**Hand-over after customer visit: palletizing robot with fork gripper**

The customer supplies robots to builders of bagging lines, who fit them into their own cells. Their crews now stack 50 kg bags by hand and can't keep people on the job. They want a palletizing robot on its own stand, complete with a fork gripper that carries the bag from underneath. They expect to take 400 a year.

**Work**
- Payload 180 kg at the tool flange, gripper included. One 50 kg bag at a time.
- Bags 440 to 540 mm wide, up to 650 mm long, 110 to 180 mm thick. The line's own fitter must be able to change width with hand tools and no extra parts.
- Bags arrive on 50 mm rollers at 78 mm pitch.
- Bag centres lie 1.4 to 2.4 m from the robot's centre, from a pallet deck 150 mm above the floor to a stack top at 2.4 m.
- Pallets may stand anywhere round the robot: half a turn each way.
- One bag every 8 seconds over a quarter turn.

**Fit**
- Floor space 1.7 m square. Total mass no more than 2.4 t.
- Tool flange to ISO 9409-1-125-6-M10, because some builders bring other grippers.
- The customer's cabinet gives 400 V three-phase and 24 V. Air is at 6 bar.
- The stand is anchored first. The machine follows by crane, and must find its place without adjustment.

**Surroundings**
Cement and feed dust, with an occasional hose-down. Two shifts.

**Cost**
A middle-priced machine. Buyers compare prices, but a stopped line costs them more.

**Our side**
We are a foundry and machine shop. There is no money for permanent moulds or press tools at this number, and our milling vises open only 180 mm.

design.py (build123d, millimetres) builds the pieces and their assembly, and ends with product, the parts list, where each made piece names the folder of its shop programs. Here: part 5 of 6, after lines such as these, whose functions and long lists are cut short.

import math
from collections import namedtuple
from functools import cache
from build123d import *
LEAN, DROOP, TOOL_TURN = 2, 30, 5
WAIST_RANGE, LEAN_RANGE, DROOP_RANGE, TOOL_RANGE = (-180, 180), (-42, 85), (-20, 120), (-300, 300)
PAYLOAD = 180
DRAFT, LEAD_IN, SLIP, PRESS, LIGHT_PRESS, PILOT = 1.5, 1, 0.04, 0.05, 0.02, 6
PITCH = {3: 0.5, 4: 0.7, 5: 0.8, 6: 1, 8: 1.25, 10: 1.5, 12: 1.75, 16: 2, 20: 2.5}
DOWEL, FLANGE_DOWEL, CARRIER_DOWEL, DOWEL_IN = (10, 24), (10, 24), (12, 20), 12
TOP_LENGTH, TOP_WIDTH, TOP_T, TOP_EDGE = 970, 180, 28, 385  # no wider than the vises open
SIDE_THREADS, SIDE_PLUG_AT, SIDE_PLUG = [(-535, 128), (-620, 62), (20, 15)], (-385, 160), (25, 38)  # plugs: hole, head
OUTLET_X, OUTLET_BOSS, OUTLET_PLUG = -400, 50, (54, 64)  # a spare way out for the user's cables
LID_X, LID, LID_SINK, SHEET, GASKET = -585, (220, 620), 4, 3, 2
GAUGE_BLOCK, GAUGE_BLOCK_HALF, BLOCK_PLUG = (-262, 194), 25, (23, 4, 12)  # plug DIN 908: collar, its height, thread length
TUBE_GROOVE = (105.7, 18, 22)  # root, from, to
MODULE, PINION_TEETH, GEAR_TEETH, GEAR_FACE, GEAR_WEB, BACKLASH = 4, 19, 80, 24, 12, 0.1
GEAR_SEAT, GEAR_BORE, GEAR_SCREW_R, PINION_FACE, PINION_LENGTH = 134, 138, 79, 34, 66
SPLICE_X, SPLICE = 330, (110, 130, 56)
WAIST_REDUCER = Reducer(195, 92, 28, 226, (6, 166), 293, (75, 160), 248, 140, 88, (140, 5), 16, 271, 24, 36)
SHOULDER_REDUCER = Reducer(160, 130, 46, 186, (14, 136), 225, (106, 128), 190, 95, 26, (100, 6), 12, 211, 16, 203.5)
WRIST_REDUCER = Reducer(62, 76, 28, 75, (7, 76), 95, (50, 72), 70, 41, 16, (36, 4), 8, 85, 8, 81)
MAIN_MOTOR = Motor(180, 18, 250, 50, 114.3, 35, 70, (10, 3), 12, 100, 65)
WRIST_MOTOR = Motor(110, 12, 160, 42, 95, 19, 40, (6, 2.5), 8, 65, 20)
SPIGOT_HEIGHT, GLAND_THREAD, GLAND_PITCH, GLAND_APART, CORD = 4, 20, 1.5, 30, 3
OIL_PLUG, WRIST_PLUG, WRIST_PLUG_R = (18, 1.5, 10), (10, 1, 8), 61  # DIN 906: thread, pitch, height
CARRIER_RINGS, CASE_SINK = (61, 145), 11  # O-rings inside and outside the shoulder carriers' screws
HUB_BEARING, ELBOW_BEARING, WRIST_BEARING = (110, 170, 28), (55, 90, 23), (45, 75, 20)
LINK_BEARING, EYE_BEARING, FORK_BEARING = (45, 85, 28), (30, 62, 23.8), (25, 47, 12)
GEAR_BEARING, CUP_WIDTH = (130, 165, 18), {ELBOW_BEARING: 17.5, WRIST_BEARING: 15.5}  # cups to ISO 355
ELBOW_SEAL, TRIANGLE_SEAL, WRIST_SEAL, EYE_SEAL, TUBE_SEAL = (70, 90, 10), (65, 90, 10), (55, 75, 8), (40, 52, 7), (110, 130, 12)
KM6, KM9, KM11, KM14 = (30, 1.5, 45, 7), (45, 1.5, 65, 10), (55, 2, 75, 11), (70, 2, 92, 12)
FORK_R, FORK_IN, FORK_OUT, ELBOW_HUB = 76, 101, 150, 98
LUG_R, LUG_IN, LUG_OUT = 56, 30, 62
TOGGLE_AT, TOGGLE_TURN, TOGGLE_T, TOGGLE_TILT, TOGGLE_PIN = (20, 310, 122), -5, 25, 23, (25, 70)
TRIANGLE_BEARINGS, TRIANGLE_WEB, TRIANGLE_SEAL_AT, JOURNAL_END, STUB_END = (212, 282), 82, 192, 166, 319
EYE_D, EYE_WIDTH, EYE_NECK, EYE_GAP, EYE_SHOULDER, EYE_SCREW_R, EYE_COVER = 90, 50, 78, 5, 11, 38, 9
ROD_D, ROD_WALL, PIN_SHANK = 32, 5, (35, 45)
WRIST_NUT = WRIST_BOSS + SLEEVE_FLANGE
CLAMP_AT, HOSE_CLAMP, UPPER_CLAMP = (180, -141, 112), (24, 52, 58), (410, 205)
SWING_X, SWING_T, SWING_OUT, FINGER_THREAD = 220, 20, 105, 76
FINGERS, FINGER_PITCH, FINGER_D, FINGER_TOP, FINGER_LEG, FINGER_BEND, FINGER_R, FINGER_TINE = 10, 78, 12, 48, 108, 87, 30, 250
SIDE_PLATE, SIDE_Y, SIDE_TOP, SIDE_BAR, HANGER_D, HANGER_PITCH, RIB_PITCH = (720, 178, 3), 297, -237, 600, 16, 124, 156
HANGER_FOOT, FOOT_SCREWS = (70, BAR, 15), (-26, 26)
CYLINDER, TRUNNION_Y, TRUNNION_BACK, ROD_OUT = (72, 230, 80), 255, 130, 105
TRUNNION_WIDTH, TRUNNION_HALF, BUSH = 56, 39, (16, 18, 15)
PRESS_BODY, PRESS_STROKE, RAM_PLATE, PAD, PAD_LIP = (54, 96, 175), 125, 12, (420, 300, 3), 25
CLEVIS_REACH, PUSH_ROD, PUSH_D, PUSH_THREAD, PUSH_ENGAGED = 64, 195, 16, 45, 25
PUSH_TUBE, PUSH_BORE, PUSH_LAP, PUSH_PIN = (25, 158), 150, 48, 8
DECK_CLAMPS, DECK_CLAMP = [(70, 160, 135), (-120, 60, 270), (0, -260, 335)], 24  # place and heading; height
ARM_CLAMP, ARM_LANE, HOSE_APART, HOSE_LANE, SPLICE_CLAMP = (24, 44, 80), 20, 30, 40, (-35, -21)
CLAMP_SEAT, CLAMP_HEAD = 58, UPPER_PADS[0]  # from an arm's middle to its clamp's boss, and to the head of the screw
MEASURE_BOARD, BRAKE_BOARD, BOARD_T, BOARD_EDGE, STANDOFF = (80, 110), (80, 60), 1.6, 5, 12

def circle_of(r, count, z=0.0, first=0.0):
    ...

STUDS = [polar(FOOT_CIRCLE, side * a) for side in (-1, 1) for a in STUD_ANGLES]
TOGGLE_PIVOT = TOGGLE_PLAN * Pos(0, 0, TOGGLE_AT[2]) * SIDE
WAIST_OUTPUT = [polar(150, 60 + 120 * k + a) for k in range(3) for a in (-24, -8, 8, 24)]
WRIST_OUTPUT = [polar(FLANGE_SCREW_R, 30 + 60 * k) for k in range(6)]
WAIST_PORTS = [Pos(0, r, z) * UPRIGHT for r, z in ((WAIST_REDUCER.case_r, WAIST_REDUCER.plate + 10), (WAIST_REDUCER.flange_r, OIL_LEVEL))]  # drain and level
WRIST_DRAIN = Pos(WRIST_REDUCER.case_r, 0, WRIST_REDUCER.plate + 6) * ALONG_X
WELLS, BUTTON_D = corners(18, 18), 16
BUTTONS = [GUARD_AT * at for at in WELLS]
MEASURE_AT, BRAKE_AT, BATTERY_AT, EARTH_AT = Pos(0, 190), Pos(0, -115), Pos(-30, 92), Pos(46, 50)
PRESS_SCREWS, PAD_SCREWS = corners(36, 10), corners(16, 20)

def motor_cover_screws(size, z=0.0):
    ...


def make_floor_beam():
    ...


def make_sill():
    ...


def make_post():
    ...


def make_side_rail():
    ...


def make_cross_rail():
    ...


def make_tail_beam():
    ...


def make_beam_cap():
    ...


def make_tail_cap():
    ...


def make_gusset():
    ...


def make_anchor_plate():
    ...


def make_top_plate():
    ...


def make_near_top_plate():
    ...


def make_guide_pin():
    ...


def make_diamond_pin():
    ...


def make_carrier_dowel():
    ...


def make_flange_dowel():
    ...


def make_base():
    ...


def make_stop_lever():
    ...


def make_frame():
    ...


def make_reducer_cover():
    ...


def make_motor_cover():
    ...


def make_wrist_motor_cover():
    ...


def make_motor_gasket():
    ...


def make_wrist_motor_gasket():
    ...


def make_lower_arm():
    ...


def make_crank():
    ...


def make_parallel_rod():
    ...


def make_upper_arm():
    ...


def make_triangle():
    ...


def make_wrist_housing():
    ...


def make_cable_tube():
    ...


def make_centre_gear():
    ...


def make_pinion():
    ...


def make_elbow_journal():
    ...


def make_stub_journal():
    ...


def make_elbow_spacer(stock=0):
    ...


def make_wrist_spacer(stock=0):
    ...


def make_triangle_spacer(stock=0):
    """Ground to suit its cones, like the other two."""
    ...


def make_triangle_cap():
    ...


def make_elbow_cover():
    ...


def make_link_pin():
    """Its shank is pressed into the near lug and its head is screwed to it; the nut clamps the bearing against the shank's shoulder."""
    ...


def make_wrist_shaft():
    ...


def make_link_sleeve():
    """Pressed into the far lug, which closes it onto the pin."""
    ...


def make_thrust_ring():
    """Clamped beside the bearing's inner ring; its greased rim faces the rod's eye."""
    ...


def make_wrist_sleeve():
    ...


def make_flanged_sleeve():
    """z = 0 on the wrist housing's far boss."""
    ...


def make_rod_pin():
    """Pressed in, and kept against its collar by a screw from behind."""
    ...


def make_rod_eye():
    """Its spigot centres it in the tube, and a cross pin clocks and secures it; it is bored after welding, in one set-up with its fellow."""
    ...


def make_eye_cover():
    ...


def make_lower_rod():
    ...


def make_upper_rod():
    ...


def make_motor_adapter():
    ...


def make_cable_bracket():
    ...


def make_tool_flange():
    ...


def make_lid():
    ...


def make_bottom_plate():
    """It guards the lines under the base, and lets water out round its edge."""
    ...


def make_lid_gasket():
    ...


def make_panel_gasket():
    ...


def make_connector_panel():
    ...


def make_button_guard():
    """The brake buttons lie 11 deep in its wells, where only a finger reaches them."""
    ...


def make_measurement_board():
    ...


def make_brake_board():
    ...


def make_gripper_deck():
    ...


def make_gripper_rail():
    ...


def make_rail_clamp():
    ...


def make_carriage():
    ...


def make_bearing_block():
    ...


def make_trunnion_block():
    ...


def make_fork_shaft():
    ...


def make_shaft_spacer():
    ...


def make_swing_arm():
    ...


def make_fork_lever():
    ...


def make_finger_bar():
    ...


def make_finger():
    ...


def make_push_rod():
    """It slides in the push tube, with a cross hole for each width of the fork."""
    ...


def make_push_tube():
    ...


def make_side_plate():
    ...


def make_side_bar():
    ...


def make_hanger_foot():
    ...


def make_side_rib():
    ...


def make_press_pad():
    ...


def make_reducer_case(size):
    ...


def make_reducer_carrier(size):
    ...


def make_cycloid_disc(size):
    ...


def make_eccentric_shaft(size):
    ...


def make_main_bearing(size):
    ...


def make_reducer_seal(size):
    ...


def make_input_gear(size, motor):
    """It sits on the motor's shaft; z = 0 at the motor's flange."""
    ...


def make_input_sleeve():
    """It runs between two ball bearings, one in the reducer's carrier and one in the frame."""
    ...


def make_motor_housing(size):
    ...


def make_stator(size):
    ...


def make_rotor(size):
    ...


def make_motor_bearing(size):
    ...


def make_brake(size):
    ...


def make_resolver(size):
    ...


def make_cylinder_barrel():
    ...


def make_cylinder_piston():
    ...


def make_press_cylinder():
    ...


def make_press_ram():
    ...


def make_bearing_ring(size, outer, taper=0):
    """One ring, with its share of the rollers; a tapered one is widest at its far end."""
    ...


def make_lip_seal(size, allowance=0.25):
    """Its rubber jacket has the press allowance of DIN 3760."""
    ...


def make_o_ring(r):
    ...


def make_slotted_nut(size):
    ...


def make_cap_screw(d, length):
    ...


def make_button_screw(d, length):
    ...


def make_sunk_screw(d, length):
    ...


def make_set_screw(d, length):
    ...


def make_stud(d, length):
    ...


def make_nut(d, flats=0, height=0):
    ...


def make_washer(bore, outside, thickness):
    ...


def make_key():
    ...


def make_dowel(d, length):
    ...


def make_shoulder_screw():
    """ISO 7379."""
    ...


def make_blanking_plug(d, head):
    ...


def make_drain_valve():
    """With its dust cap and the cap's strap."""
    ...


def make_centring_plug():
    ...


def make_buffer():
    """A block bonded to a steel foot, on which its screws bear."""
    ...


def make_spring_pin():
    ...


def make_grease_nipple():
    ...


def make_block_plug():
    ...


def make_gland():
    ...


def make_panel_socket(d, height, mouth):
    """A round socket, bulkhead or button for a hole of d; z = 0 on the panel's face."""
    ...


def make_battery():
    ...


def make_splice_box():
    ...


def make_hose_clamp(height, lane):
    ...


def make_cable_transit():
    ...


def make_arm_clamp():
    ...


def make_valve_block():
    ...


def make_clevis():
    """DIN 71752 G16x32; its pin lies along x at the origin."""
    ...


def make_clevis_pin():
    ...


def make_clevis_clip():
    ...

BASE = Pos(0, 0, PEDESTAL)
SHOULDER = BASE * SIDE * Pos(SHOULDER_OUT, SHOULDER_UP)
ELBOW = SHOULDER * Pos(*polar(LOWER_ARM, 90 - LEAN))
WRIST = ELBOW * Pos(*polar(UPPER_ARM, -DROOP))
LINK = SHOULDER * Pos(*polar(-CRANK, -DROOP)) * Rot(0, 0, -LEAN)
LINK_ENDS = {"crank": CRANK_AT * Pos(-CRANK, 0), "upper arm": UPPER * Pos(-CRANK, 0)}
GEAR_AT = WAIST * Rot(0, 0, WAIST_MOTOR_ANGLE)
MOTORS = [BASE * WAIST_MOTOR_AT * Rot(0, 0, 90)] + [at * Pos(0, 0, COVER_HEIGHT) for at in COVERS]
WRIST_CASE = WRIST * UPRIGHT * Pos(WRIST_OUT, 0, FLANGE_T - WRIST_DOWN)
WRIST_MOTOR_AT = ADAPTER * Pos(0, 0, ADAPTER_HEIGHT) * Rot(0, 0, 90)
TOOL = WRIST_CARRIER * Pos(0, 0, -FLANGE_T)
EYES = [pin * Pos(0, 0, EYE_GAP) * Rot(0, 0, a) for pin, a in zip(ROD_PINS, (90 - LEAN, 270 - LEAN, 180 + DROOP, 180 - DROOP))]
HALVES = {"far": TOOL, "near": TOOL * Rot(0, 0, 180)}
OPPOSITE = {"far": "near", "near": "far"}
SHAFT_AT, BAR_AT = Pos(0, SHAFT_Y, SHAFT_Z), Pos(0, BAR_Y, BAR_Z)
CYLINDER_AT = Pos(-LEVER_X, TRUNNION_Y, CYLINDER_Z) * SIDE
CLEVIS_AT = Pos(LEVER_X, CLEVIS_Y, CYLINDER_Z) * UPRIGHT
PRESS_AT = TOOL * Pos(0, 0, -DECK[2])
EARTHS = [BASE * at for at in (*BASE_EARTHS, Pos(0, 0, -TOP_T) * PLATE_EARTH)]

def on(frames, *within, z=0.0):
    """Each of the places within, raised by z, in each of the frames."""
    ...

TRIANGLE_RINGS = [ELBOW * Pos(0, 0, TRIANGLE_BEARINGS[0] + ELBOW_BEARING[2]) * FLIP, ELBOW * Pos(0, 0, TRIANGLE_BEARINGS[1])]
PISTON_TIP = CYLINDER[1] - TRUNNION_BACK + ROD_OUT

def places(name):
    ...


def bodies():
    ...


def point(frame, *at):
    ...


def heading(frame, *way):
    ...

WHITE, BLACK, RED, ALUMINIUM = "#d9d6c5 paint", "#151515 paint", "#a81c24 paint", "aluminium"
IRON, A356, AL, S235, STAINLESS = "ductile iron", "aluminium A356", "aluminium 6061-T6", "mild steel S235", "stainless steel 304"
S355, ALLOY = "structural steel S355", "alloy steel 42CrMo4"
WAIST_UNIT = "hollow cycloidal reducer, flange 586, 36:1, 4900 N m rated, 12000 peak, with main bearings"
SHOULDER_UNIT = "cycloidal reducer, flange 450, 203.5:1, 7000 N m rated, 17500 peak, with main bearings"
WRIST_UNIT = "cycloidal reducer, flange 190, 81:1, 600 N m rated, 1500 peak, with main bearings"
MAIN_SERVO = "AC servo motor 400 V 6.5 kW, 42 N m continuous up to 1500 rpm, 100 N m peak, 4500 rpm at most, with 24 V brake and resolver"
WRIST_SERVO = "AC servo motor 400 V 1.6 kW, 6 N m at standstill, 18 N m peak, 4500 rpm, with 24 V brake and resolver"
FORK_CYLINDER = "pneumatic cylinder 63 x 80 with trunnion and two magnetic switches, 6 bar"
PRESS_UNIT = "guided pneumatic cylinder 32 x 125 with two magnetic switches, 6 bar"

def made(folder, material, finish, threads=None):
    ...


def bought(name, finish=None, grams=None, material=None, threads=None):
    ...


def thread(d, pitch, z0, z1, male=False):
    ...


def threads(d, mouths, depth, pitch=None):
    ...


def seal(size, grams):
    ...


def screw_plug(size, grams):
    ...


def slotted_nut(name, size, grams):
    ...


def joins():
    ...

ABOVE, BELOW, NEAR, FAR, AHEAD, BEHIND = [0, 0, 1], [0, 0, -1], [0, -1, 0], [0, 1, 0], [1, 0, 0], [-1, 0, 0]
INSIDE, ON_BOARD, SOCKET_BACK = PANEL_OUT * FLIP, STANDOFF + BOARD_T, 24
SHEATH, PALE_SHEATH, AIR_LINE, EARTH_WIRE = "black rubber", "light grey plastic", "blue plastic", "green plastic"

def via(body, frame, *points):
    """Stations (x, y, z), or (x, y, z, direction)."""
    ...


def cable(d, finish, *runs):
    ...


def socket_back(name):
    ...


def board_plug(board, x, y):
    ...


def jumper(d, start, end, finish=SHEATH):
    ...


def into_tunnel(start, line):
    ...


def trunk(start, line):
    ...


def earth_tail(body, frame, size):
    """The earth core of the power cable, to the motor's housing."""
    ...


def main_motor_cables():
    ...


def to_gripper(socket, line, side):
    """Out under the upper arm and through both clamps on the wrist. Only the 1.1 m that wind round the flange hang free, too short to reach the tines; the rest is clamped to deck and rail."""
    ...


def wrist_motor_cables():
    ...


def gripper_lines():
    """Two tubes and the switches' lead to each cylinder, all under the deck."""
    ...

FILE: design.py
def earth_wires():
    """10 mm2 each: from the power socket to the base, from the base to the panel, and from the base to the pedestal."""
    (x, y, z), (main, to_panel, outside, pedestal) = socket_back("Power socket"), EARTHS
    return [cable(6, EARTH_WIRE, via("base", INSIDE, (x + 8, y + 20, z, ABOVE)), via("base", main, (-7, 0, 3, AHEAD))),
            cable(6, EARTH_WIRE, via("base", to_panel, (7, 0, 3, AHEAD), (42, -15, 60, ABOVE), (-10, -45, 115)), via("base", INSIDE, (-EARTH_AT.position.X, EARTH_AT.position.Y + 7, SHEET + 1, BELOW))),
            cable(6, EARTH_WIRE, via("base", outside, (0, 7, 4, (0, 2, 1)), (0, 32, 10, FAR), (0, 50, -35, BELOW)), via("base", pedestal, (0, -7, 3, FAR)))]


def cables():
    power = socket_back("Power socket")
    return [jumper(6, socket_back("Signal socket"), board_plug(MEASURE_AT, -19, -45)), jumper(3, (-BATTERY_AT.position.X, BATTERY_AT.position.Y, SHEET + 20), board_plug(MEASURE_AT, 21, -46)),
            jumper(5, (power[0], power[1] - 15, power[2]), board_plug(BRAKE_AT, -30, 2)),
            *earth_wires(),
            *[jumper(3, (-at.position.X, at.position.Y, SOCKET_BACK), board_plug(BRAKE_AT, 3 * k, 22)) for k, at in enumerate(BUTTONS[::-1])],
            *[cable(5, SHEATH, into_tunnel(board_plug(MEASURE_AT, x, 36), "resolvers")) for x in (-27, -9, 27)],
            trunk(power, "power"), trunk(board_plug(MEASURE_AT, 9, 36), "resolvers"), trunk(board_plug(BRAKE_AT, 4, -19), "brakes"), *main_motor_cables(), *wrist_motor_cables(),
            *[earth_tail("frame", motor, MAIN_MOTOR) for motor in MOTORS], earth_tail("wrist", WRIST_MOTOR_AT, WRIST_MOTOR),
            to_gripper("Air inlet", "air", -1), to_gripper("User socket", "user", 1), *gripper_lines()]


def hinge(name, fixed, moving, frame, axis, **more):
    return {"name": name, "type": "hinge", "on": fixed, "moves": moving, "at": point(frame), "axis": axis, **more}


def slide(name, fixed, moving, frame, axis, stroke):
    return {**hinge(name, fixed, moving, frame, axis), "type": "slide", "range": [0, stroke]}


if __name__ == "__main__":
    assembly = Compound(children=[
        *[at * make_floor_beam() for at in places("Floor beam")],  # Floor beam
        *[at * make_beam_cap() for at in places("Beam cap")],  # Beam cap
        *[at * make_sill() for at in places("Sill")],  # Sill
        *[at * make_anchor_plate() for at in places("Anchor plate")],  # Anchor plate
        *[at * make_post() for at in places("Post")],  # Post
        *[at * make_gusset() for at in places("Gusset")],  # Gusset
        *[at * make_side_rail() for at in places("Side rail")],  # Side rail
        *[at * make_cross_rail() for at in places("Cross rail")],  # Cross rail
        *[at * make_top_plate() for at in places("Top plate")],  # Top plate
        *[at * make_near_top_plate() for at in places("Near top plate")],  # Near top plate
        *[at * make_guide_pin() for at in places("Guide pin")],  # Guide pin
        *[at * make_diamond_pin() for at in places("Diamond pin")],  # Diamond pin
        *[at * make_tail_beam() for at in places("Tail beam")],  # Tail beam
        *[at * make_tail_cap() for at in places("Tail cap")],  # Tail cap
        *[at * make_stud(20, 60) for at in places("Anchor")],  # Anchor
        *[at * make_stud(20, 200) for at in places("Base stud")],  # Base stud
        *[at * make_washer(21, 37, 3) for at in places("Washer M20")],  # Washer M20
        *[at * make_nut(20) for at in places("Nut M20")],  # Nut M20
        *[at * make_base() for at in places("Base")],  # Base
        *[at * make_blanking_plug(*SIDE_PLUG) for at in places("Side plug")],  # Side plug
        *[at * make_blanking_plug(*OUTLET_PLUG) for at in places("Outlet plug")],  # Outlet plug
        *[at * make_block_plug() for at in places("Block plug")],  # Block plug
        *[at * make_stop_lever() for at in places("Stop lever")],  # Stop lever
        *[at * make_dowel(*TOGGLE_PIN) for at in places("Stop pin")],  # Stop pin
        *[at * make_lid_gasket() for at in places("Lid gasket")],  # Lid gasket
        *[at * make_lid() for at in places("Lid")],  # Lid
        *[at * make_panel_gasket() for at in places("Panel gasket")],  # Panel gasket
        *[at * make_connector_panel() for at in places("Connector panel")],  # Connector panel
        *[at * make_bottom_plate() for at in places("Bottom plate")],  # Bottom plate
        *[at * make_button_screw(6, 16) for at in places("Bottom screw")],  # Bottom screw
        *[at * make_cable_transit() for at in places("Cable transit")],  # Cable transit
        *[at * make_arm_clamp() for at in places("Arm clamp")],  # Arm clamp
        *[at * make_cap_screw(10, 50) for at in places("Arm clamp screw")],  # Arm clamp screw
        *[at * make_button_screw(6, 12) for at in places("Earth screw")],  # Earth screw
        *[at * make_washer(6.4, 12, 1) for at in places("Earth lug")],  # Earth lug
        *[at * make_washer(6.4, 11, 0.7) for at in places("Earth washer")],  # Earth washer
        *[at * make_nut(6) for at in places("Earth nut")],  # Earth nut
        *[at * make_button_screw(6, 16) for at in places("Cover screw")],  # Cover screw
        *[at * make_washer(3, 4.2, STANDOFF) for at in places("Standoff")],  # Standoff
        *[at * make_measurement_board() for at in places("Measurement board")],  # Measurement board
        *[at * make_brake_board() for at in places("Brake board")],  # Brake board
        *[at * make_cap_screw(3, 8) for at in places("Board screw")],  # Board screw
        *[at * make_battery() for at in places("Battery")],  # Battery

        *[at * make_panel_socket(63, 32, 22) for at in places("Power socket")],  # Power socket
        *[at * make_panel_socket(25, 24, 16) for at in places("Signal socket")],  # Signal socket
        *[at * make_panel_socket(25, 24, 16) for at in places("User socket")],  # User socket
        *[at * make_panel_socket(16, 18, 14) for at in places("Air inlet")],  # Air inlet
        *[at * make_panel_socket(BUTTON_D, 6, -3) for at in places("Brake button")],  # Brake button
        *[at * make_button_guard() for at in places("Button guard")],  # Button guard
        *[at * make_cap_screw(4, 25) for at in places("Guard screw")],  # Guard screw
        *[at * make_nut(63, 70, 6) for at in places("Panel nut M63")],  # Panel nut M63
        *[at * make_nut(25, 30, 4) for at in places("Panel nut M25")],  # Panel nut M25
        *[at * make_nut(16, 19, 3) for at in places("Panel nut M16")],  # Panel nut M16
        *[at * make_cable_tube() for at in places("Cable tube")],  # Cable tube
        *[at * make_cap_screw(6, 30) for at in places("Tube screw")],  # Tube screw
        *[at * make_o_ring(TUBE_GROOVE[0] / 2 + 1.15) for at in places("Tube O-ring")],  # Tube O-ring
        *[at * make_reducer_carrier(WAIST_REDUCER) for at in places("Waist carrier")],  # Waist carrier
        *[at * make_reducer_case(WAIST_REDUCER) for at in places("Waist case")],  # Waist case
        *[at * make_cycloid_disc(WAIST_REDUCER) for at in places("Waist disc")],  # Waist disc
        *[at * make_eccentric_shaft(WAIST_REDUCER) for at in places("Waist eccentric")],  # Waist eccentric
        *[at * make_main_bearing(WAIST_REDUCER) for at in places("Waist main bearing")],  # Waist main bearing
        *[at * make_reducer_seal(WAIST_REDUCER) for at in places("Waist oil seal")],  # Waist oil seal
        *[at * make_input_sleeve() for at in places("Waist input gear")],  # Waist input gear
        *[at * make_bearing_ring(GEAR_BEARING, True) for at in places("Waist input bearing outer")],  # Waist input bearing outer
        *[at * make_bearing_ring(GEAR_BEARING, False) for at in places("Waist input bearing inner")],  # Waist input bearing inner
        *[at * make_bearing_ring(GEAR_BEARING, True) for at in places("Gear bearing outer")],  # Gear bearing outer
        *[at * make_bearing_ring(GEAR_BEARING, False) for at in places("Gear bearing inner")],  # Gear bearing inner
        *[at * make_o_ring(WAIST_REDUCER.spigot_r + 6) for at in places("Waist O-ring")],  # Waist O-ring
        *[at * make_centre_gear() for at in places("Centre gear")],  # Centre gear
        *[at * make_cap_screw(8, 25) for at in places("Gear screw")],  # Gear screw
        *[at * make_cap_screw(16, 60) for at in places("Base screw")],  # Base screw
        *[at * make_cap_screw(16, 80) for at in places("Waist screw")],  # Waist screw
        *[at * make_frame() for at in places("Frame")],  # Frame
        *[at * make_lip_seal(TUBE_SEAL) for at in places("Tube seal")],  # Tube seal
        *[at * make_set_screw(*OIL_PLUG[::2]) for at in places("Oil plug")],  # Oil plug
        *[at * make_drain_valve() for at in places("Drain valve")],  # Drain valve
        *[at * make_splice_box() for at in places("Splice box")],  # Splice box
        *[at * make_cap_screw(6, 12) for at in places("Splice screw")],  # Splice screw
        *[at * make_motor_housing(MAIN_MOTOR) for at in places("Motor housing")],  # Motor housing
        *[at * make_stator(MAIN_MOTOR) for at in places("Motor stator")],  # Motor stator
        *[at * make_rotor(MAIN_MOTOR) for at in places("Motor rotor")],  # Motor rotor
        *[at * make_motor_bearing(MAIN_MOTOR) for at in places("Motor bearing")],  # Motor bearing
        *[at * make_brake(MAIN_MOTOR) for at in places("Motor brake")],  # Motor brake
        *[at * make_resolver(MAIN_MOTOR) for at in places("Motor resolver")],  # Motor resolver
        *[at * make_o_ring(MAIN_MOTOR.spigot / 2 + 4) for at in places("Motor O-ring")],  # Motor O-ring
        *[at * make_cap_screw(12, 30) for at in places("Motor screw")],  # Motor screw
        *[at * make_motor_gasket() for at in places("Motor gasket")],  # Motor gasket
        *[at * make_motor_cover() for at in places("Motor cover")],  # Motor cover
        *[at * make_cap_screw(5, 45) for at in places("Motor cover screw")],  # Motor cover screw
        *[at * make_gland() for at in places("Gland")],  # Gland
        *[at * make_pinion() for at in places("Pinion")],  # Pinion
        *[at * make_washer(13.5, 44, 4) for at in places("Pinion washer")],  # Pinion washer
        *[at * make_cap_screw(12, 25) for at in places("Pinion screw")],  # Pinion screw
        *[at * make_reducer_carrier(SHOULDER_REDUCER) for at in places("Shoulder carrier")],  # Shoulder carrier
        *[at * make_reducer_case(SHOULDER_REDUCER) for at in places("Shoulder case")],  # Shoulder case
        *[at * make_cycloid_disc(SHOULDER_REDUCER) for at in places("Shoulder disc")],  # Shoulder disc
        *[at * make_eccentric_shaft(SHOULDER_REDUCER) for at in places("Shoulder eccentric")],  # Shoulder eccentric
        *[at * make_main_bearing(SHOULDER_REDUCER) for at in places("Shoulder main bearing")],  # Shoulder main bearing
        *[at * make_reducer_seal(SHOULDER_REDUCER) for at in places("Shoulder oil seal")],  # Shoulder oil seal
        *[at * make_input_gear(SHOULDER_REDUCER, MAIN_MOTOR) for at in places("Shoulder input gear")],  # Shoulder input gear
        *[at * make_cap_screw(12, 35) for at in places("Input screw")],  # Input screw
        *[at * make_o_ring(SHOULDER_REDUCER.spigot_r + 6) for at in places("Shoulder O-ring")],  # Shoulder O-ring
        *[at * make_carrier_dowel() for at in places("Carrier dowel")],  # Carrier dowel
        *[at * make_o_ring(CARRIER_RINGS[0]) for at in places("Pilot O-ring")],  # Pilot O-ring
        *[at * make_o_ring(CARRIER_RINGS[1]) for at in places("Carrier O-ring")],  # Carrier O-ring
        *[at * make_cap_screw(10, 30) for at in places("Case screw")],  # Case screw
        *[at * make_cap_screw(16, 160) for at in places("Carrier screw")],  # Carrier screw
        *[at * make_reducer_cover() for at in places("Reducer cover")],  # Reducer cover
        *[at * make_cap_screw(12, 60) for at in places("Ring screw")],  # Ring screw
        *[at * make_lower_arm() for at in places("Lower arm")],  # Lower arm
        *[at * make_buffer() for at in places("Buffer")],  # Buffer
        *[at * make_cap_screw(6, 25) for at in places("Buffer screw")],  # Buffer screw
        *[at * make_bearing_ring(HUB_BEARING, True) for at in places("Hub bearing outer")],  # Hub bearing outer
        *[at * make_bearing_ring(HUB_BEARING, False) for at in places("Hub bearing inner")],  # Hub bearing inner
        *[at * make_crank() for at in places("Crank")],  # Crank
        *[at * make_parallel_rod() for at in places("Parallel rod")],  # Parallel rod
        *[at * make_bearing_ring(LINK_BEARING, True) for at in places("Link bearing outer")],  # Link bearing outer
        *[at * make_bearing_ring(LINK_BEARING, False) for at in places("Link bearing inner")],  # Link bearing inner
        *[at * make_thrust_ring() for at in places("Thrust ring")],  # Thrust ring
        *[at * make_link_sleeve() for at in places("Link sleeve")],  # Link sleeve
        *[at * make_link_pin() for at in places("Link pin")],  # Link pin
        *[at * make_cap_screw(6, 20) for at in places("Link screw")],  # Link screw
        *[at * make_slotted_nut(KM9) for at in places("Nut KM9")],  # Nut KM9
        *[at * make_upper_arm() for at in places("Upper arm")],  # Upper arm
        *[at * make_bearing_ring(ELBOW_BEARING, True, 3) for at in places("Elbow bearing outer")],  # Elbow bearing outer
        *[at * make_bearing_ring(ELBOW_BEARING, False, 3) for at in places("Elbow bearing inner")],  # Elbow bearing inner
        *[at * make_lip_seal(ELBOW_SEAL) for at in places("Elbow seal")],  # Elbow seal
        *[at * make_grease_nipple() for at in places("Grease nipple")],  # Grease nipple
        *[at * make_elbow_spacer() for at in places("Elbow spacer")],  # Elbow spacer
        *[at * make_stub_journal() for at in places("Stub journal")],  # Stub journal
        *[at * make_elbow_journal() for at in places("Elbow journal")],  # Elbow journal
        *[at * make_set_screw(10, 20) for at in places("Journal screw")],  # Journal screw
        *[at * make_slotted_nut(KM14) for at in places("Nut KM14")],  # Nut KM14
        *[at * make_slotted_nut(KM11) for at in places("Nut KM11")],  # Nut KM11
        *[at * make_stud(20, 540) for at in places("Tie rod")],  # Tie rod
        *[at * make_elbow_cover() for at in places("Elbow cover")],  # Elbow cover
        *[at * make_cap_screw(5, 60) for at in places("Elbow cover screw")],  # Elbow cover screw
        *[at * make_triangle() for at in places("Triangle")],  # Triangle
        *[at * make_lip_seal(TRIANGLE_SEAL) for at in places("Triangle seal")],  # Triangle seal
        *[at * make_triangle_spacer() for at in places("Triangle spacer")],  # Triangle spacer
        *[at * make_triangle_cap() for at in places("Triangle cap")],  # Triangle cap
        *[at * make_o_ring(43.75) for at in places("Cap O-ring")],  # Cap O-ring
        *[at * make_cap_screw(5, 30) for at in places("Cap screw")],  # Cap screw
        *[at * make_rod_pin() for at in places("Rod pin")],  # Rod pin
        *[at * make_cap_screw(12, 65) for at in places("Long pin screw")],  # Long pin screw
        *[at * make_cap_screw(12, 40) for at in places("Pin screw")],  # Pin screw
        *[at * make_sunk_screw(12, 40) for at in places("Sunk pin screw")],  # Sunk pin screw
        *[at * make_rod_eye() for at in places("Rod eye")],  # Rod eye
        *[at * make_spring_pin() for at in places("Cross pin")],  # Cross pin
        *[at * make_lower_rod() for at in places("Lower rod")],  # Lower rod
        *[at * make_upper_rod() for at in places("Upper rod")],  # Upper rod
        *[at * make_lip_seal(EYE_SEAL) for at in places("Eye seal")],  # Eye seal
        *[at * make_bearing_ring(EYE_BEARING, True) for at in places("Eye bearing outer")],  # Eye bearing outer
        *[at * make_bearing_ring(EYE_BEARING, False) for at in places("Eye bearing inner")],  # Eye bearing inner
        *[at * make_slotted_nut(KM6) for at in places("Nut KM6")],  # Nut KM6
        *[at * make_eye_cover() for at in places("Eye cover")],  # Eye cover
        *[at * make_set_screw(*WRIST_PLUG[::2]) for at in places("Grease plug")],  # Grease plug
        *[at * make_washer(ROD_D, ROD_D + 2.6, 4.8) for at in places("Cable tie")],  # Cable tie
        *[at * make_button_screw(5, 12) for at in places("Eye screw")],  # Eye screw
        *[at * make_wrist_housing() for at in places("Wrist housing")],  # Wrist housing
        *[at * make_bearing_ring(WRIST_BEARING, True, 2.5) for at in places("Wrist bearing outer")],  # Wrist bearing outer
        *[at * make_bearing_ring(WRIST_BEARING, False, 2.5) for at in places("Wrist bearing inner")],  # Wrist bearing inner
        *[at * make_lip_seal(WRIST_SEAL) for at in places("Wrist seal")],  # Wrist seal
        *[at * make_wrist_spacer() for at in places("Wrist spacer")],  # Wrist spacer
        *[at * make_wrist_sleeve() for at in places("Wrist sleeve")],  # Wrist sleeve
        *[at * make_flanged_sleeve() for at in places("Flanged sleeve")],  # Flanged sleeve
        *[at * make_cap_screw(6, 20) for at in places("Sleeve screw")],  # Sleeve screw
        *[at * make_wrist_shaft() for at in places("Wrist shaft")],  # Wrist shaft
        *[at * make_cable_bracket() for at in places("Cable bracket")],  # Cable bracket
        *[at * make_cap_screw(8, 20) for at in places("Bracket screw")],  # Bracket screw
        *[at * make_hose_clamp(HOSE_CLAMP[2], HOSE_LANE) for at in places("Hose clamp")],  # Hose clamp
        *[at * make_nut(8) for at in places("Hose clamp nut")],  # Hose clamp nut
        *[at * make_cap_screw(8, 70) for at in places("Hose clamp screw")],  # Hose clamp screw
        *[at * make_motor_adapter() for at in places("Motor adapter")],  # Motor adapter
        *[at * make_set_screw(*WRIST_PLUG[::2]) for at in places("Wrist oil plug")],  # Wrist oil plug
        *[at * make_reducer_carrier(WRIST_REDUCER) for at in places("Wrist carrier")],  # Wrist carrier
        *[at * make_reducer_case(WRIST_REDUCER) for at in places("Wrist case")],  # Wrist case
        *[at * make_cycloid_disc(WRIST_REDUCER) for at in places("Wrist disc")],  # Wrist disc
        *[at * make_eccentric_shaft(WRIST_REDUCER) for at in places("Wrist eccentric")],  # Wrist eccentric
        *[at * make_main_bearing(WRIST_REDUCER) for at in places("Wrist main bearing")],  # Wrist main bearing
        *[at * make_reducer_seal(WRIST_REDUCER) for at in places("Wrist oil seal")],  # Wrist oil seal
        *[at * make_input_gear(WRIST_REDUCER, WRIST_MOTOR) for at in places("Wrist input gear")],  # Wrist input gear
        *[at * make_cap_screw(8, 25) for at in places("Wrist input screw")],  # Wrist input screw
        *[at * make_o_ring(WRIST_REDUCER.spigot_r + 6) for at in places("Wrist O-ring")],  # Wrist O-ring
        *[at * make_cap_screw(8, 45) for at in places("Wrist case screw")],  # Wrist case screw
        *[at * make_motor_housing(WRIST_MOTOR) for at in places("Wrist motor housing")],  # Wrist motor housing
        *[at * make_stator(WRIST_MOTOR) for at in places("Wrist stator")],  # Wrist stator
        *[at * make_rotor(WRIST_MOTOR) for at in places("Wrist rotor")],  # Wrist rotor
        *[at * make_motor_bearing(WRIST_MOTOR) for at in places("Wrist motor bearing")],  # Wrist motor bearing
        *[at * make_brake(WRIST_MOTOR) for at in places("Wrist brake")],  # Wrist brake
        *[at * make_resolver(WRIST_MOTOR) for at in places("Wrist resolver")],  # Wrist resolver
        *[at * make_o_ring(WRIST_MOTOR.spigot / 2 + 4) for at in places("Wrist motor O-ring")],  # Wrist motor O-ring
        *[at * make_cap_screw(8, 25) for at in places("Wrist motor screw")],  # Wrist motor screw
        *[at * make_wrist_motor_gasket() for at in places("Wrist motor gasket")],  # Wrist motor gasket
        *[at * make_wrist_motor_cover() for at in places("Wrist motor cover")],  # Wrist motor cover
        *[at * make_tool_flange() for at in places("Tool flange")],  # Tool flange
        *[at * make_cap_screw(10, 35) for at in places("Flange screw")],  # Flange screw
        *[at * make_centring_plug() for at in places("Centring plug")],  # Centring plug
        *[at * make_flange_dowel() for at in places("Flange dowel")],  # Flange dowel
        *[at * make_dowel(*DOWEL) for at in places("Dowel")],  # Dowel
        *[at * make_gripper_deck() for at in places("Gripper deck")],  # Gripper deck
        *[at * make_hose_clamp(DECK_CLAMP, DECK_CLAMP / 2) for at in places("Deck clamp")],  # Deck clamp
        *[at * make_cap_screw(8, 40) for at in places("Deck clamp screw")],  # Deck clamp screw
        *[at * make_gripper_rail() for at in places("Gripper rail")],  # Gripper rail
        *[at * make_cap_screw(8, 30) for at in places("Rail screw")],  # Rail screw
        *[at * make_rail_clamp() for at in places("Rail clamp")],  # Rail clamp
        *[at * make_cap_screw(8, 30) for at in places("Clamp bolt")],  # Clamp bolt
        *[at * make_carriage() for at in places("Carriage")],  # Carriage
        *[at * make_cap_screw(8, 30) for at in places("Carriage screw")],  # Carriage screw
        *[at * make_bearing_block() for at in places("Bearing block")],  # Bearing block
        *[at * make_cap_screw(8, 25) for at in places("Block screw")],  # Block screw
        *[at * make_bearing_ring(FORK_BEARING, True) for at in places("Fork bearing outer")],  # Fork bearing outer
        *[at * make_bearing_ring(FORK_BEARING, False) for at in places("Fork bearing inner")],  # Fork bearing inner
        *[at * make_fork_shaft() for at in places("Fork shaft")],  # Fork shaft
        *[at * make_key() for at in places("Key")],  # Key
        *[at * make_shaft_spacer() for at in places("Shaft spacer")],  # Shaft spacer
        *[at * make_swing_arm() for at in places("Swing arm")],  # Swing arm
        *[at * make_washer(11, 34, 3) for at in places("Shaft washer")],  # Shaft washer
        *[at * make_cap_screw(10, 20) for at in places("Shaft screw")],  # Shaft screw
        *[at * make_fork_lever() for at in places("Fork lever")],  # Fork lever
        *[at * make_set_screw(6, 10) for at in places("Lever set screw")],  # Lever set screw
        *[at * make_washer(BUSH[0], BUSH[1] + PRESS, BUSH[2]) for at in places("Bush")],  # Bush
        *[at * make_finger_bar() for at in places("Finger bar")],  # Finger bar
        *[at * make_cap_screw(8, 40) for at in places("Bar screw")],  # Bar screw
        *[at * make_finger() for at in places("Finger")],  # Finger
        *[at * make_nut(FINGER_D) for at in places("Finger nut")],  # Finger nut
        *[at * make_trunnion_block() for at in places("Trunnion block")],  # Trunnion block
        *[at * make_cap_screw(6, 25) for at in places("Trunnion screw")],  # Trunnion screw
        *[at * make_cylinder_barrel() for at in places("Cylinder barrel")],  # Cylinder barrel
        *[at * make_cylinder_piston() for at in places("Cylinder piston")],  # Cylinder piston
        *[at * make_push_rod() for at in places("Push rod")],  # Push rod
        *[at * make_push_tube() for at in places("Push tube")],  # Push tube
        *[at * make_shoulder_screw() for at in places("Width screw")],  # Width screw
        *[at * make_nut(6) for at in places("Width nut")],  # Width nut
        *[at * make_nut(16) for at in places("Push rod nut")],  # Push rod nut
        *[at * make_clevis() for at in places("Clevis")],  # Clevis
        *[at * make_clevis_pin() for at in places("Clevis pin")],  # Clevis pin
        *[at * make_clevis_clip() for at in places("Clevis clip")],  # Clevis clip
        *[at * make_side_plate() for at in places("Side plate")],  # Side plate
        *[at * make_side_bar() for at in places("Side bar")],  # Side bar
        *[at * make_side_rib() for at in places("Side rib")],  # Side rib
        *[at * make_hanger_foot() for at in places("Hanger foot")],  # Hanger foot
        *[at * make_cap_screw(6, 30) for at in places("Foot screw")],  # Foot screw
        *[at * make_stud(HANGER_D, 139) for at in places("Hanger")],  # Hanger
        *[at * make_nut(HANGER_D) for at in places("Hanger nut")],  # Hanger nut
        *[at * make_press_cylinder() for at in places("Press cylinder")],  # Press cylinder
        *[at * make_press_ram() for at in places("Press ram")],  # Press ram
        *[at * make_cap_screw(6, 25) for at in places("Press screw")],  # Press screw
        *[at * make_press_pad() for at in places("Press pad")],  # Press pad
        *[at * make_button_screw(6, 12) for at in places("Pad screw")],  # Pad screw
        *[at * make_valve_block() for at in places("Valve block")],  # Valve block
        *[at * make_cap_screw(5, 30) for at in places("Valve screw")],  # Valve screw
    ])

    product = {
        "name": "Four-axis palletizing robot with bag fork, on a pedestal",
        "yearly": 400,
        "pieces": {
            "Floor beam": made("floor_beam", S235, BLACK),
            "Beam cap": made("beam_cap", S235, BLACK),
            "Sill": made("sill", S235, BLACK),
            "Anchor plate": made("anchor_plate", S235, BLACK),
            "Post": made("post", S235, BLACK),
            "Gusset": made("gusset", S235, BLACK),
            "Side rail": made("side_rail", S235, BLACK),
            "Cross rail": made("cross_rail", S235, BLACK),
            "Top plate": made("top_plate", S235, BLACK, threads(20, [Pos(x, y) for x, y in STUDS if y > 0], TOP_T)),
            "Near top plate": made("near_top_plate", S235, BLACK, threads(20, [Pos(x, y) for x, y in STUDS if y < 0], TOP_T)),
            "Guide pin": made("guide_pin", ALLOY, "blackened steel"),
            "Diamond pin": made("diamond_pin", ALLOY, "blackened steel"),
            "Tail beam": made("tail_beam", S235, BLACK),
            "Tail cap": made("tail_cap", S235, BLACK),
            "Anchor": bought("ROD M20x60"),
            "Base stud": bought("ROD M20x200"),
            "Washer M20": bought("ISO7089 M20"),
            "Nut M20": bought("ISO4032 M20"),
            "Base": made("base", IRON, WHITE),
            "Side plug": bought("rubber blanking plug 25", WHITE, 5, "rubber EPDM"),
            "Outlet plug": bought("rubber blanking plug 54", "black rubber", 12, "rubber EPDM"),
            "Block plug": bought("screw plug DIN 908 M18x1.5", "brass", 34, "brass C360", thread(*OIL_PLUG[:2], 0, -BLOCK_PLUG[2], True)),
            "Stop lever": made("stop_lever", S355, "zinc steel"),
            "Stop pin": bought("ISO2338 25x70"),
            "Lid gasket": made("lid_gasket", "foam", "black rubber"),
            "Lid": made("lid", "steel DC01", "#b9bcb0 paint"),
            "Panel gasket": made("panel_gasket", "foam", "black rubber"),
            "Connector panel": made("connector_panel", "steel DC01", "zinc steel"),
            "Bottom plate": made("bottom_plate", "steel DC01", "zinc steel"),
            "Bottom screw": bought("ISO7380 M6x16"),
            "Cable transit": bought("split compression cable transit 100 x 40 for five lines, IP67", "black rubber", 340, "rubber EPDM"),
            "Arm clamp": bought("split strain-relief cable clamp for four lines, with M10 insert", "black plastic", 80, "PA6", threads(10, [Pos(0, 0, -CLAMP_SEAT)], 22)),
            "Arm clamp screw": bought("ISO4762 M10x50"),
            "Earth screw": bought("ISO7380 M6x12"),
            "Earth lug": bought("ring terminal M6, 10 mm2", "brass", 0.7, "brass C260"),
            "Earth washer": bought("toothed lock washer DIN 6798 A6.4", "zinc steel", 0.35),
            "Earth nut": bought("ISO4032 M6"),
            "Cover screw": bought("ISO7380 M6x16"),
            "Standoff": bought("STANDOFF M3x12"),
            "Measurement board": made("measurement_board", "FR4", "green plastic"),
            "Brake board": made("brake_board", "FR4", "green plastic"),
            "Board screw": bought("ISO4762 M3x8"),
            "Battery": bought("primary lithium backup pack 3.6 V 2.4 Ah with protection, thermistor and plug", "blue plastic", 35, "ABS"),
            "Power socket": bought("circular power socket M63, 10 poles 600 V 80 A and 8 poles 16 A, keyed", "nickel", 450, "zinc", thread(63, 1.5, 0, -24, True)),
            "Signal socket": bought("circular signal socket M25, 12 poles, 60 V 7 A, keyed", "nickel", 60, "zinc", thread(25, 1.5, 0, -24, True)),
            "User socket": bought("circular signal socket M25, 19 poles, 60 V 7 A, keyed", "nickel", 60, "zinc", thread(25, 1.5, 0, -24, True)),
            "Air inlet": bought("push-in bulkhead union M16, 10 bar", "nickel", 30, "brass C360", thread(16, 1.5, 0, -24, True)),
            "Brake button": bought("sealed push button M16, 24 V 3 A, normally open", "black plastic", 15, "PA6", thread(16, 1.5, 0, -24, True)),
            "Button guard": made("button_guard", AL, ALUMINIUM),
            "Guard screw": bought("ISO4762 M4x25"),
            "Panel nut M63": bought("lock nut M63x1.5", "nickel", 55, "brass C360", thread(63, 1.5, 0, 6)),
            "Panel nut M25": bought("lock nut M25x1.5", "nickel", 10, "brass C360", thread(25, 1.5, 0, 4)),
            "Panel nut M16": bought("lock nut M16x1.5", "nickel", 3, "brass C360", thread(16, 1.5, 0, 3)),
            "Cable tube": made("cable_tube", "steel C45", "blackened steel"),
            "Tube screw": bought("ISO4762 M6x30"),
            "Tube O-ring": bought("ORING 105x3"),
            "Waist carrier": bought(WAIST_UNIT, "blackened steel", 42000, threads=threads(16, [Pos(x, y) for x, y in WAIST_OUTPUT], 27)),
            "Waist case": bought(WAIST_UNIT, WHITE, 78000, threads=threads(OIL_PLUG[0], WAIST_PORTS, -16, OIL_PLUG[1])),
            "Waist disc": bought(WAIST_UNIT, "steel", 9000),
            "Waist eccentric": bought(WAIST_UNIT, "steel", 1900),
            "Waist main bearing": bought(WAIST_UNIT, "steel", 3200),
            "Waist oil seal": bought(WAIST_UNIT, "black rubber", 150, "rubber NBR"),
            "Waist input gear": bought(WAIST_UNIT, "steel", 6300, threads=threads(8, circle_of(GEAR_SCREW_R, 6, GEAR_SEAT), -18)),
            "Waist input bearing outer": bought(WAIST_UNIT, "steel", 500),
            "Waist input bearing inner": bought(WAIST_UNIT, "steel", 430),
            "Gear bearing outer": bought("ball bearing 61826 130x165x18", "steel", 500),
            "Gear bearing inner": bought("ball bearing 61826 130x165x18", "steel", 430),
            "Waist O-ring": bought("ORING 505x3"),
            "Centre gear": made("centre_gear", ALLOY, "steel"),
            "Gear screw": bought("ISO4762 M8x25"),
            "Base screw": bought("ISO4762 M16x60"),
            "Waist screw": bought("ISO4762 M16x80"),
            "Frame": made("frame", IRON, WHITE),
            "Tube seal": seal(TUBE_SEAL, 60),
            "Oil plug": screw_plug(OIL_PLUG, 16),
            "Drain valve": bought("oil drain coupling M18x1.5 with dust cap", "#232c5c plastic", 70, threads=thread(*OIL_PLUG[:2], 0, -OIL_PLUG[2], True)),
            "Splice box": bought("harness junction box with keyed plug connectors, 600 V 80 A", WHITE, 900, "PA6", threads(8, [Pos(*SPLICE_CLAMP, SPLICE[2])], -14)),
            "Splice screw": bought("ISO4762 M6x12"),
            "Motor housing": bought(MAIN_SERVO, WHITE, 8500, AL, threads(5, motor_cover_screws(MAIN_MOTOR, MAIN_MOTOR.length), -14)),
            "Motor stator": bought(MAIN_SERVO, "copper", 9500),
            "Motor rotor": bought(MAIN_SERVO, "steel", 6800, threads=thread(12, 1.75, -MAIN_MOTOR.shaft_length, 26 - MAIN_MOTOR.shaft_length)),
            "Motor bearing": bought(MAIN_SERVO, "steel", 370),
            "Motor brake": bought(MAIN_SERVO, "blackened steel", 3400),
            "Motor resolver": bought(MAIN_SERVO, "brass", 450),
            "Motor O-ring": bought("ORING 119.3x3"),
            "Motor screw": bought("ISO4762 M12x30"),
            "Motor gasket": made("motor_gasket", "rubber NBR", "black rubber"),
            "Motor cover": made("motor_cover", A356, WHITE),
            "Motor cover screw": bought("ISO4762 M5x45"),
            "Gland": bought("cable gland M20x1.5", "nickel", 35, "brass C360", thread(GLAND_THREAD, GLAND_PITCH, 0, -8, True)),
            "Pinion": made("pinion", ALLOY, "steel"),
            "Pinion washer": bought("large washer ISO 7094 M12", "steel", 43),
            "Pinion screw": bought("ISO4762 M12x25"),
            "Shoulder carrier": bought(SHOULDER_UNIT, "steel", 40000),
            "Shoulder case": bought(SHOULDER_UNIT, WHITE, 30000),
            "Shoulder disc": bought(SHOULDER_UNIT, "steel", 10000),
            "Shoulder eccentric": bought(SHOULDER_UNIT, "steel", 2200),
            "Shoulder main bearing": bought(SHOULDER_UNIT, "steel", 2800),
            "Shoulder oil seal": bought(SHOULDER_UNIT, "black rubber", 130, "rubber NBR"),
            "Shoulder input gear": bought(SHOULDER_UNIT, "steel", 800),
            "Input screw": bought("ISO4762 M12x35"),
            "Shoulder O-ring": bought("ORING 389x3"),
            "Carrier dowel": made("carrier_dowel", ALLOY, "blackened steel"),
            "Pilot O-ring": bought("ORING 119x3"),
            "Carrier O-ring": bought("ORING 287x3"),
            "Case screw": bought("ISO4762 M10x30"),
            "Carrier screw": bought("ISO4762 M16x160"),
            "Reducer cover": made("reducer_cover", IRON, WHITE),
            "Ring screw": bought("ISO4762 M12x60", WHITE),
            "Lower arm": made("lower_arm", IRON, WHITE),
            "Buffer": bought("polyurethane block buffer 100 x 50 x 45, 90 Shore A, on a steel foot", "black rubber", 360, "TPU"),
            "Buffer screw": bought("ISO4762 M6x25"),
            "Hub bearing outer": bought("ball bearing 6022-2RS 110x170x28", "steel", 1150),
            "Hub bearing inner": bought("ball bearing 6022-2RS 110x170x28", "steel", 850),
            "Crank": made("crank", IRON, WHITE),
            "Parallel rod": made("parallel_rod", IRON, WHITE),
            "Link bearing outer": bought("sealed spherical roller bearing BS2-2209 45x85x28", "steel", 400),
            "Link bearing inner": bought("sealed spherical roller bearing BS2-2209 45x85x28", "steel", 300),
            "Thrust ring": made("thrust_ring", "steel C45", "blackened steel"),
            "Link sleeve": made("link_sleeve", ALLOY, "steel"),
            "Link pin": made("link_pin", ALLOY, WHITE, thread(*KM9[:2], 2 - LUG_OUT, -12 - LUG_OUT, True)),
            "Link screw": bought("ISO4762 M6x20", WHITE),
            "Nut KM9": slotted_nut("KM9", KM9, 120),
            "Upper arm": made("upper_arm", IRON, WHITE),
            "Elbow bearing outer": bought("tapered roller bearing 32011X 55x90x23", "steel", 220),
            "Elbow bearing inner": bought("tapered roller bearing 32011X 55x90x23", "steel", 340),
            "Elbow seal": seal(ELBOW_SEAL, 35),
            "Grease nipple": bought("grease nipple DIN 71412 A M6x1", "zinc steel", 3, threads=thread(6, 1, 0, -5.5, True)),
            "Elbow spacer": made("elbow_spacer", "steel C45", "steel"),
            "Stub journal": made("stub_journal", ALLOY, "steel", thread(*KM14[:2], FORK_OUT - 3, JOURNAL_END, True) + thread(*KM11[:2], STUB_END - 16, STUB_END, True)),
            "Elbow journal": made("elbow_journal", ALLOY, "steel", thread(*KM14[:2], FORK_OUT - 3, JOURNAL_END, True)),
            "Journal screw": bought("ISO4026 M10x20"),
            "Nut KM14": slotted_nut("KM14", KM14, 240),
            "Nut KM11": slotted_nut("KM11", KM11, 160),
            "Tie rod": bought("ROD M20x540"),
            "Elbow cover": made("elbow_cover", AL, WHITE),
            "Elbow cover screw": bought("ISO4762 M5x60"),
            "Triangle": made("triangle", A356, WHITE),
            "Triangle seal": seal(TRIANGLE_SEAL, 40),
            "Triangle spacer": made("triangle_spacer", "steel C45", "steel"),
            "Triangle cap": made("triangle_cap", AL, WHITE),
            "Cap O-ring": bought("ORING 84.5x3"),
            "Cap screw": bought("ISO4762 M5x30", WHITE),
            "Rod pin": made("rod_pin", ALLOY, "steel", thread(*KM6[:2], EYE_WIDTH - 12, EYE_WIDTH, True)),
            "Long pin screw": bought("ISO4762 M12x65"),
            "Pin screw": bought("ISO4762 M12x40", WHITE),
            "Sunk pin screw": bought("ISO10642 M12x40", WHITE),
            "Rod eye": made("rod_eye", "cast steel", WHITE),
            "Cross pin": bought("slotted spring pin ISO 8752 6x32", WHITE, 4.4),
            "Lower rod": made("lower_rod", S355, WHITE),
            "Upper rod": made("upper_rod", S355, WHITE),
            "Eye seal": seal(EYE_SEAL, 10),
            "Eye bearing outer": bought("double-row ball bearing 3206 30x62x23.8", "steel", 180),
            "Eye bearing inner": bought("double-row ball bearing 3206 30x62x23.8", "steel", 110),
            "Nut KM6": slotted_nut("KM6", KM6, 43),
            "Eye cover": made("eye_cover", AL, WHITE),
            "Grease plug": screw_plug(WRIST_PLUG, 4),
            "Cable tie": {**bought("cable tie 4.8 x 160", "black plastic", 1, "PA6"), "flexible": True},
            "Eye screw": bought("ISO7380 M5x12", WHITE),
            "Wrist housing": made("wrist_housing", A356, WHITE),
            "Wrist bearing outer": bought("tapered roller bearing 32009X 45x75x20", "steel", 130),
            "Wrist bearing inner": bought("tapered roller bearing 32009X 45x75x20", "steel", 210),
            "Wrist seal": seal(WRIST_SEAL, 25),
            "Wrist spacer": made("wrist_spacer", "steel C45", "steel"),
            "Wrist sleeve": made("wrist_sleeve", ALLOY, "steel"),
            "Flanged sleeve": made("flanged_sleeve", ALLOY, "blackened steel"),
            "Sleeve screw": bought("ISO4762 M6x20"),
            "Wrist shaft": made("wrist_shaft", ALLOY, WHITE, thread(*KM9[:2], 2 - WRIST_NUT, -12 - WRIST_NUT, True)),
            "Cable bracket": made("cable_bracket", "steel DC01", "#c2b79c paint"),
            "Bracket screw": bought("ISO4762 M8x20"),
            "Hose clamp": bought("twin hose clamp 12 mm", "aluminium", 120, AL),
            "Hose clamp nut": bought("ISO4032 M8"),
            "Hose clamp screw": bought("ISO4762 M8x70"),
            "Motor adapter": made("motor_adapter", AL, WHITE),
            "Wrist oil plug": screw_plug(WRIST_PLUG, 4),
            "Wrist carrier": bought(WRIST_UNIT, "steel", 3600, threads=threads(10, [Pos(x, y) for x, y in WRIST_OUTPUT], 22)),
            "Wrist case": bought(WRIST_UNIT, WHITE, 3800, threads=threads(WRIST_PLUG[0], [WRIST_DRAIN], -11, WRIST_PLUG[1])),
            "Wrist disc": bought(WRIST_UNIT, "steel", 850),
            "Wrist eccentric": bought(WRIST_UNIT, "steel", 210),
            "Wrist main bearing": bought(WRIST_UNIT, "steel", 300),
            "Wrist oil seal": bought(WRIST_UNIT, "black rubber", 20, "rubber NBR"),
            "Wrist input gear": bought(WRIST_UNIT, "steel", 220),
            "Wrist input screw": bought("ISO4762 M8x25"),
            "Wrist O-ring": bought("ORING 149x3"),
            "Wrist case screw": bought("ISO4762 M8x45", WHITE),
            "Wrist motor housing": bought(WRIST_SERVO, WHITE, 2000, AL, threads(5, motor_cover_screws(WRIST_MOTOR, WRIST_MOTOR.length), -14)),
            "Wrist stator": bought(WRIST_SERVO, "copper", 2200),
            "Wrist rotor": bought(WRIST_SERVO, "steel", 1500, threads=thread(8, 1.25, -WRIST_MOTOR.shaft_length, 18 - WRIST_MOTOR.shaft_length)),
            "Wrist motor bearing": bought(WRIST_SERVO, "steel", 80),
            "Wrist brake": bought(WRIST_SERVO, "blackened steel", 800),
            "Wrist resolver": bought(WRIST_SERVO, "brass", 120),
            "Wrist motor O-ring": bought("ORING 100x3"),
            "Wrist motor screw": bought("ISO4762 M8x25"),
            "Wrist motor gasket": made("wrist_motor_gasket", "rubber NBR", "black rubber"),
            "Wrist motor cover": made("wrist_motor_cover", A356, WHITE),
            "Tool flange": made("tool_flange", "steel C45", "zinc steel"),
            "Flange screw": bought("ISO4762 M10x35"),
            "Centring plug": made("centring_plug", AL, "aluminium"),
            "Flange dowel": made("flange_dowel", ALLOY, "blackened steel"),
            "Dowel": bought("ISO2338 10x24"),
            "Gripper deck": made("gripper_deck", AL, ALUMINIUM),
            "Deck clamp": bought("low twin hose clamp 12 mm", "black plastic", 25, "PA6"),
            "Deck clamp screw": bought("ISO4762 M8x40"),
            "Gripper rail": made("gripper_rail", AL, ALUMINIUM),
            "Rail screw": bought("ISO4762 M8x30"),
            "Rail clamp": made("rail_clamp", AL, RED),
            "Clamp bolt": bought("ISO4762 M8x30"),
            "Carriage": made("carriage", AL, ALUMINIUM),
            "Carriage screw": bought("ISO4762 M8x30"),
            "Bearing block": made("bearing_block", AL, ALUMINIUM),
            "Block screw": bought("ISO4762 M8x25"),
            "Fork bearing outer": bought("BEARING 6005"),
            "Fork bearing inner": bought("BEARING 6005"),
            "Fork shaft": made("fork_shaft", ALLOY, "steel"),
            "Key": bought("parallel key DIN 6885 B 8x7x18", "steel", 8),
            "Shaft spacer": made("shaft_spacer", STAINLESS, "stainless steel"),
            "Swing arm": made("swing_arm", S355, RED),
            "Shaft washer": bought("large washer ISO 7094 M10", RED, 19),
            "Shaft screw": bought("ISO4762 M10x20"),
            "Fork lever": made("fork_lever", ALLOY, "zinc steel"),
            "Lever set screw": bought("ISO4026 M6x10"),
            "Bush": bought("wrapped plain bush 16x18x15", "bronze", 7, "phosphor bronze"),
            "Finger bar": made("finger_bar", STAINLESS, "stainless steel"),
            "Bar screw": bought("ISO4762 M8x40", "blackened steel"),
            "Finger": made("finger", ALLOY, "zinc steel", thread(FINGER_D, PITCH[FINGER_D], 0, -FINGER_THREAD, True)),
            "Finger nut": bought("ISO4032 M12"),
            "Trunnion block": made("trunnion_block", AL, ALUMINIUM),
            "Trunnion screw": bought("ISO4762 M6x25"),
            "Cylinder barrel": bought(FORK_CYLINDER, ALUMINIUM, 1100, AL),

            "Cylinder piston": bought(FORK_CYLINDER, "chrome", 550, threads=thread(16, 2, PISTON_TIP, PISTON_TIP - 32)),
            "Push rod": made("push_rod", STAINLESS, "stainless steel", thread(PUSH_D, 2, 0, PUSH_THREAD, True)),
            "Push tube": made("push_tube", STAINLESS, "stainless steel", thread(PUSH_D, 2, PUSH_TUBE[1] + PUSH_THREAD, PUSH_TUBE[1] + 3, True)),
            "Width screw": bought("shoulder screw ISO 7379 8x25 M6", "blackened steel", 16, threads=thread(6, 1, -PUSH_TUBE[0], -PUSH_TUBE[0] - 11, True)),
            "Width nut": bought("ISO4032 M6"),
            "Push rod nut": bought("ISO4032 M16"),
            "Clevis": bought("clevis DIN 71752 G16x32", "zinc steel", 290, threads=thread(16, 2, -CLEVIS_REACH, 32 - CLEVIS_REACH)),
            "Clevis pin": bought("grooved clevis pin 16x38", "zinc steel", 70),
            "Clevis clip": bought("DIN6799 12"),
            "Side plate": made("side_plate", STAINLESS, "stainless steel"),
            "Side bar": made("side_bar", STAINLESS, "stainless steel"),
            "Side rib": made("side_rib", STAINLESS, "stainless steel"),
            "Hanger foot": made("hanger_foot", STAINLESS, "stainless steel", thread(HANGER_D, 2, -HANGER_FOOT[2] / 2, HANGER_FOOT[2] / 2)),
            "Foot screw": bought("ISO4762 M6x30"),
            "Hanger": bought("ROD M16x139"),
            "Hanger nut": bought("ISO4032 M16"),
            "Press cylinder": bought(PRESS_UNIT, ALUMINIUM, 1700, AL),
            "Press ram": bought(PRESS_UNIT, "chrome", 1100, threads=threads(6, on(Pos(0, 0, -PRESS_BODY[2] - 2 - RAM_PLATE), *PAD_SCREWS), RAM_PLATE)),
            "Press screw": bought("ISO4762 M6x25"),
            "Press pad": made("press_pad", STAINLESS, "stainless steel"),
            "Pad screw": bought("ISO7380 M6x12"),
            "Valve block": bought("valve terminal with regulator, non-return valve and three bistable 5/2 solenoid valves 24 V 1.5 W", "dark grey plastic", 900, AL),
            "Valve screw": bought("ISO4762 M5x30"),
        },
        "bodies": bodies(),
        "joins": joins(),
        "joints": [
            hinge("axis 1", "base", "frame", BASE, ABOVE, range=WAIST_RANGE),
            hinge("stop lever", "base", "stop lever", BASE * TOGGLE_PIVOT, heading(TOGGLE_PIVOT, 0, 0, -1), range=[-2 * TOGGLE_TILT, 0]),
            # The controller keeps the arms 20 to 160 degrees apart, and the fork clear of the pedestal
            hinge("axis 2", "frame", "lower arm", SHOULDER, FAR, range=[end - LEAN for end in LEAN_RANGE], after={"axis 3": 20 - DROOP}),
            hinge("axis 3", "frame", "crank", SHOULDER, FAR, range=[end - DROOP for end in DROOP_RANGE], after={"axis 2": 50 - LEAN}),
            hinge("elbow", "lower arm", "upper arm", ELBOW, FAR),
            hinge("crank pin", "crank", "parallel rod", LINK, FAR),
            hinge("triangle pivot", "lower arm", "triangle", TRIANGLE_RINGS[0], FAR),
            hinge("lower rod pin", "frame", "lower rod", EYES[0], FAR),
            hinge("upper rod pin", "triangle", "upper rod", EYES[2], FAR),
            hinge("wrist pivot", "upper arm", "wrist", WRIST, FAR),
            hinge("axis 4", "wrist", "tool", WRIST_CASE, ABOVE, range=[end - TOOL_TURN for end in TOOL_RANGE]),
            hinge("waist gear", "frame", "waist gear", GEAR_AT, ABOVE),
            hinge("waist rotor", "frame", "waist rotor", MOTORS[0], ABOVE),
            hinge("lower rotor", "frame", "lower rotor", MOTORS[1], FAR),
            hinge("crank rotor", "frame", "crank rotor", MOTORS[2], FAR),
            hinge("wrist rotor", "wrist", "wrist rotor", WRIST_MOTOR_AT, ABOVE),
            *[hinge(f"{half} trunnion", "tool", f"{half} barrel", frame * CYLINDER_AT, heading(frame, 1, 0, 0)) for half, frame in HALVES.items()],
            *[slide(f"{half} cylinder", f"{half} barrel", f"{half} piston", frame * CYLINDER_AT, heading(frame, 0, 1, 0), CYLINDER[2]) for half, frame in HALVES.items()],
            *[hinge(f"{half} fork", "tool", f"{half} fork", frame * SHAFT_AT, heading(frame, 1, 0, 0)) for half, frame in HALVES.items()],
            slide("press", "tool", "pad", PRESS_AT, BELOW, PRESS_STROKE)],
        "stops": [{"joint": f"{half} cylinder", "at": end, "between": [f"Cylinder piston-{k}", f"Cylinder barrel-{k}"]} for k, half in enumerate(HALVES, 1) for end in (0, CYLINDER[2])]
        + [{"joint": "press", "at": end, "between": ["Press ram-1", "Press cylinder-1"]} for end in (0, PRESS_STROKE)]
        + [{"joint": "stop lever", "at": end, "between": ["Stop lever-1", "Base-1"]} for end in (-2 * TOGGLE_TILT, 0)],
        "followers": [{"joint": "stop lever", "between": ["Stop lever-1", "Frame-1"], "pushed": True}],
        "loops": [{"between": ["parallel rod", "upper arm"], "at": point(LINK_ENDS["upper arm"]), "axis": FAR},
                  {"between": ["lower rod", "triangle"], "at": point(EYES[1]), "axis": FAR},
                  {"between": ["upper rod", "wrist"], "at": point(EYES[3]), "axis": FAR},
                  *[{"between": [f"{OPPOSITE[half]} piston", f"{half} fork"], "at": point(frame * CLEVIS_AT), "axis": heading(frame, 1, 0, 0)} for half, frame in HALVES.items()]],
        "couples": [{"follows": "waist gear", "drive": "axis 1", "ratio": WAIST_REDUCER.ratio, "between": ["Waist input gear-1", "Waist carrier-1"], "unit": True},
                    {"follows": "waist rotor", "drive": "waist gear", "ratio": -GEAR_TEETH / PINION_TEETH, "between": ["Pinion-1", "Centre gear-1"]},
                    {"follows": "lower rotor", "drive": "axis 2", "ratio": SHOULDER_REDUCER.ratio, "between": ["Shoulder input gear-1", "Shoulder carrier-1"], "unit": True},
                    {"follows": "crank rotor", "drive": "axis 3", "ratio": SHOULDER_REDUCER.ratio, "between": ["Shoulder input gear-2", "Shoulder carrier-2"], "unit": True},
                    {"follows": "wrist rotor", "drive": "axis 4", "ratio": WRIST_REDUCER.ratio, "between": ["Wrist input gear-1", "Wrist carrier-1"], "unit": True}],
        # Rated torque is the mean over a cycle; the top speed lasts only for part of a move
        "drives": [{"joint": "axis 1", "by": ["Motor stator-1", "Motor rotor-1"], "rated": 4900, "peak": 12000, "speed": 130, "brake": True},
                   {"joint": "axis 2", "by": ["Motor stator-2", "Motor rotor-2"], "rated": 7000, "peak": 17200, "speed": 130, "brake": True},
                   {"joint": "axis 3", "by": ["Motor stator-3", "Motor rotor-3"], "rated": 7000, "peak": 17200, "speed": 130, "brake": True},
                   {"joint": "axis 4", "by": ["Wrist stator-1", "Wrist rotor-1"], "rated": 400, "peak": 1200, "speed": 300, "brake": True},
                   *[{"joint": f"{half} cylinder", "by": [f"Cylinder barrel-{k}", f"Cylinder piston-{k}"], "rated": 1680, "peak": 1680, "speed": 300} for k, half in enumerate(HALVES, 1)],
                   {"joint": "press", "by": ["Press cylinder-1", "Press ram-1"], "rated": 410, "peak": 410, "speed": 300}],
        "tools": [{"on": "Tool flange-1", "at": point(TOOL), "payload_kg": PAYLOAD}],
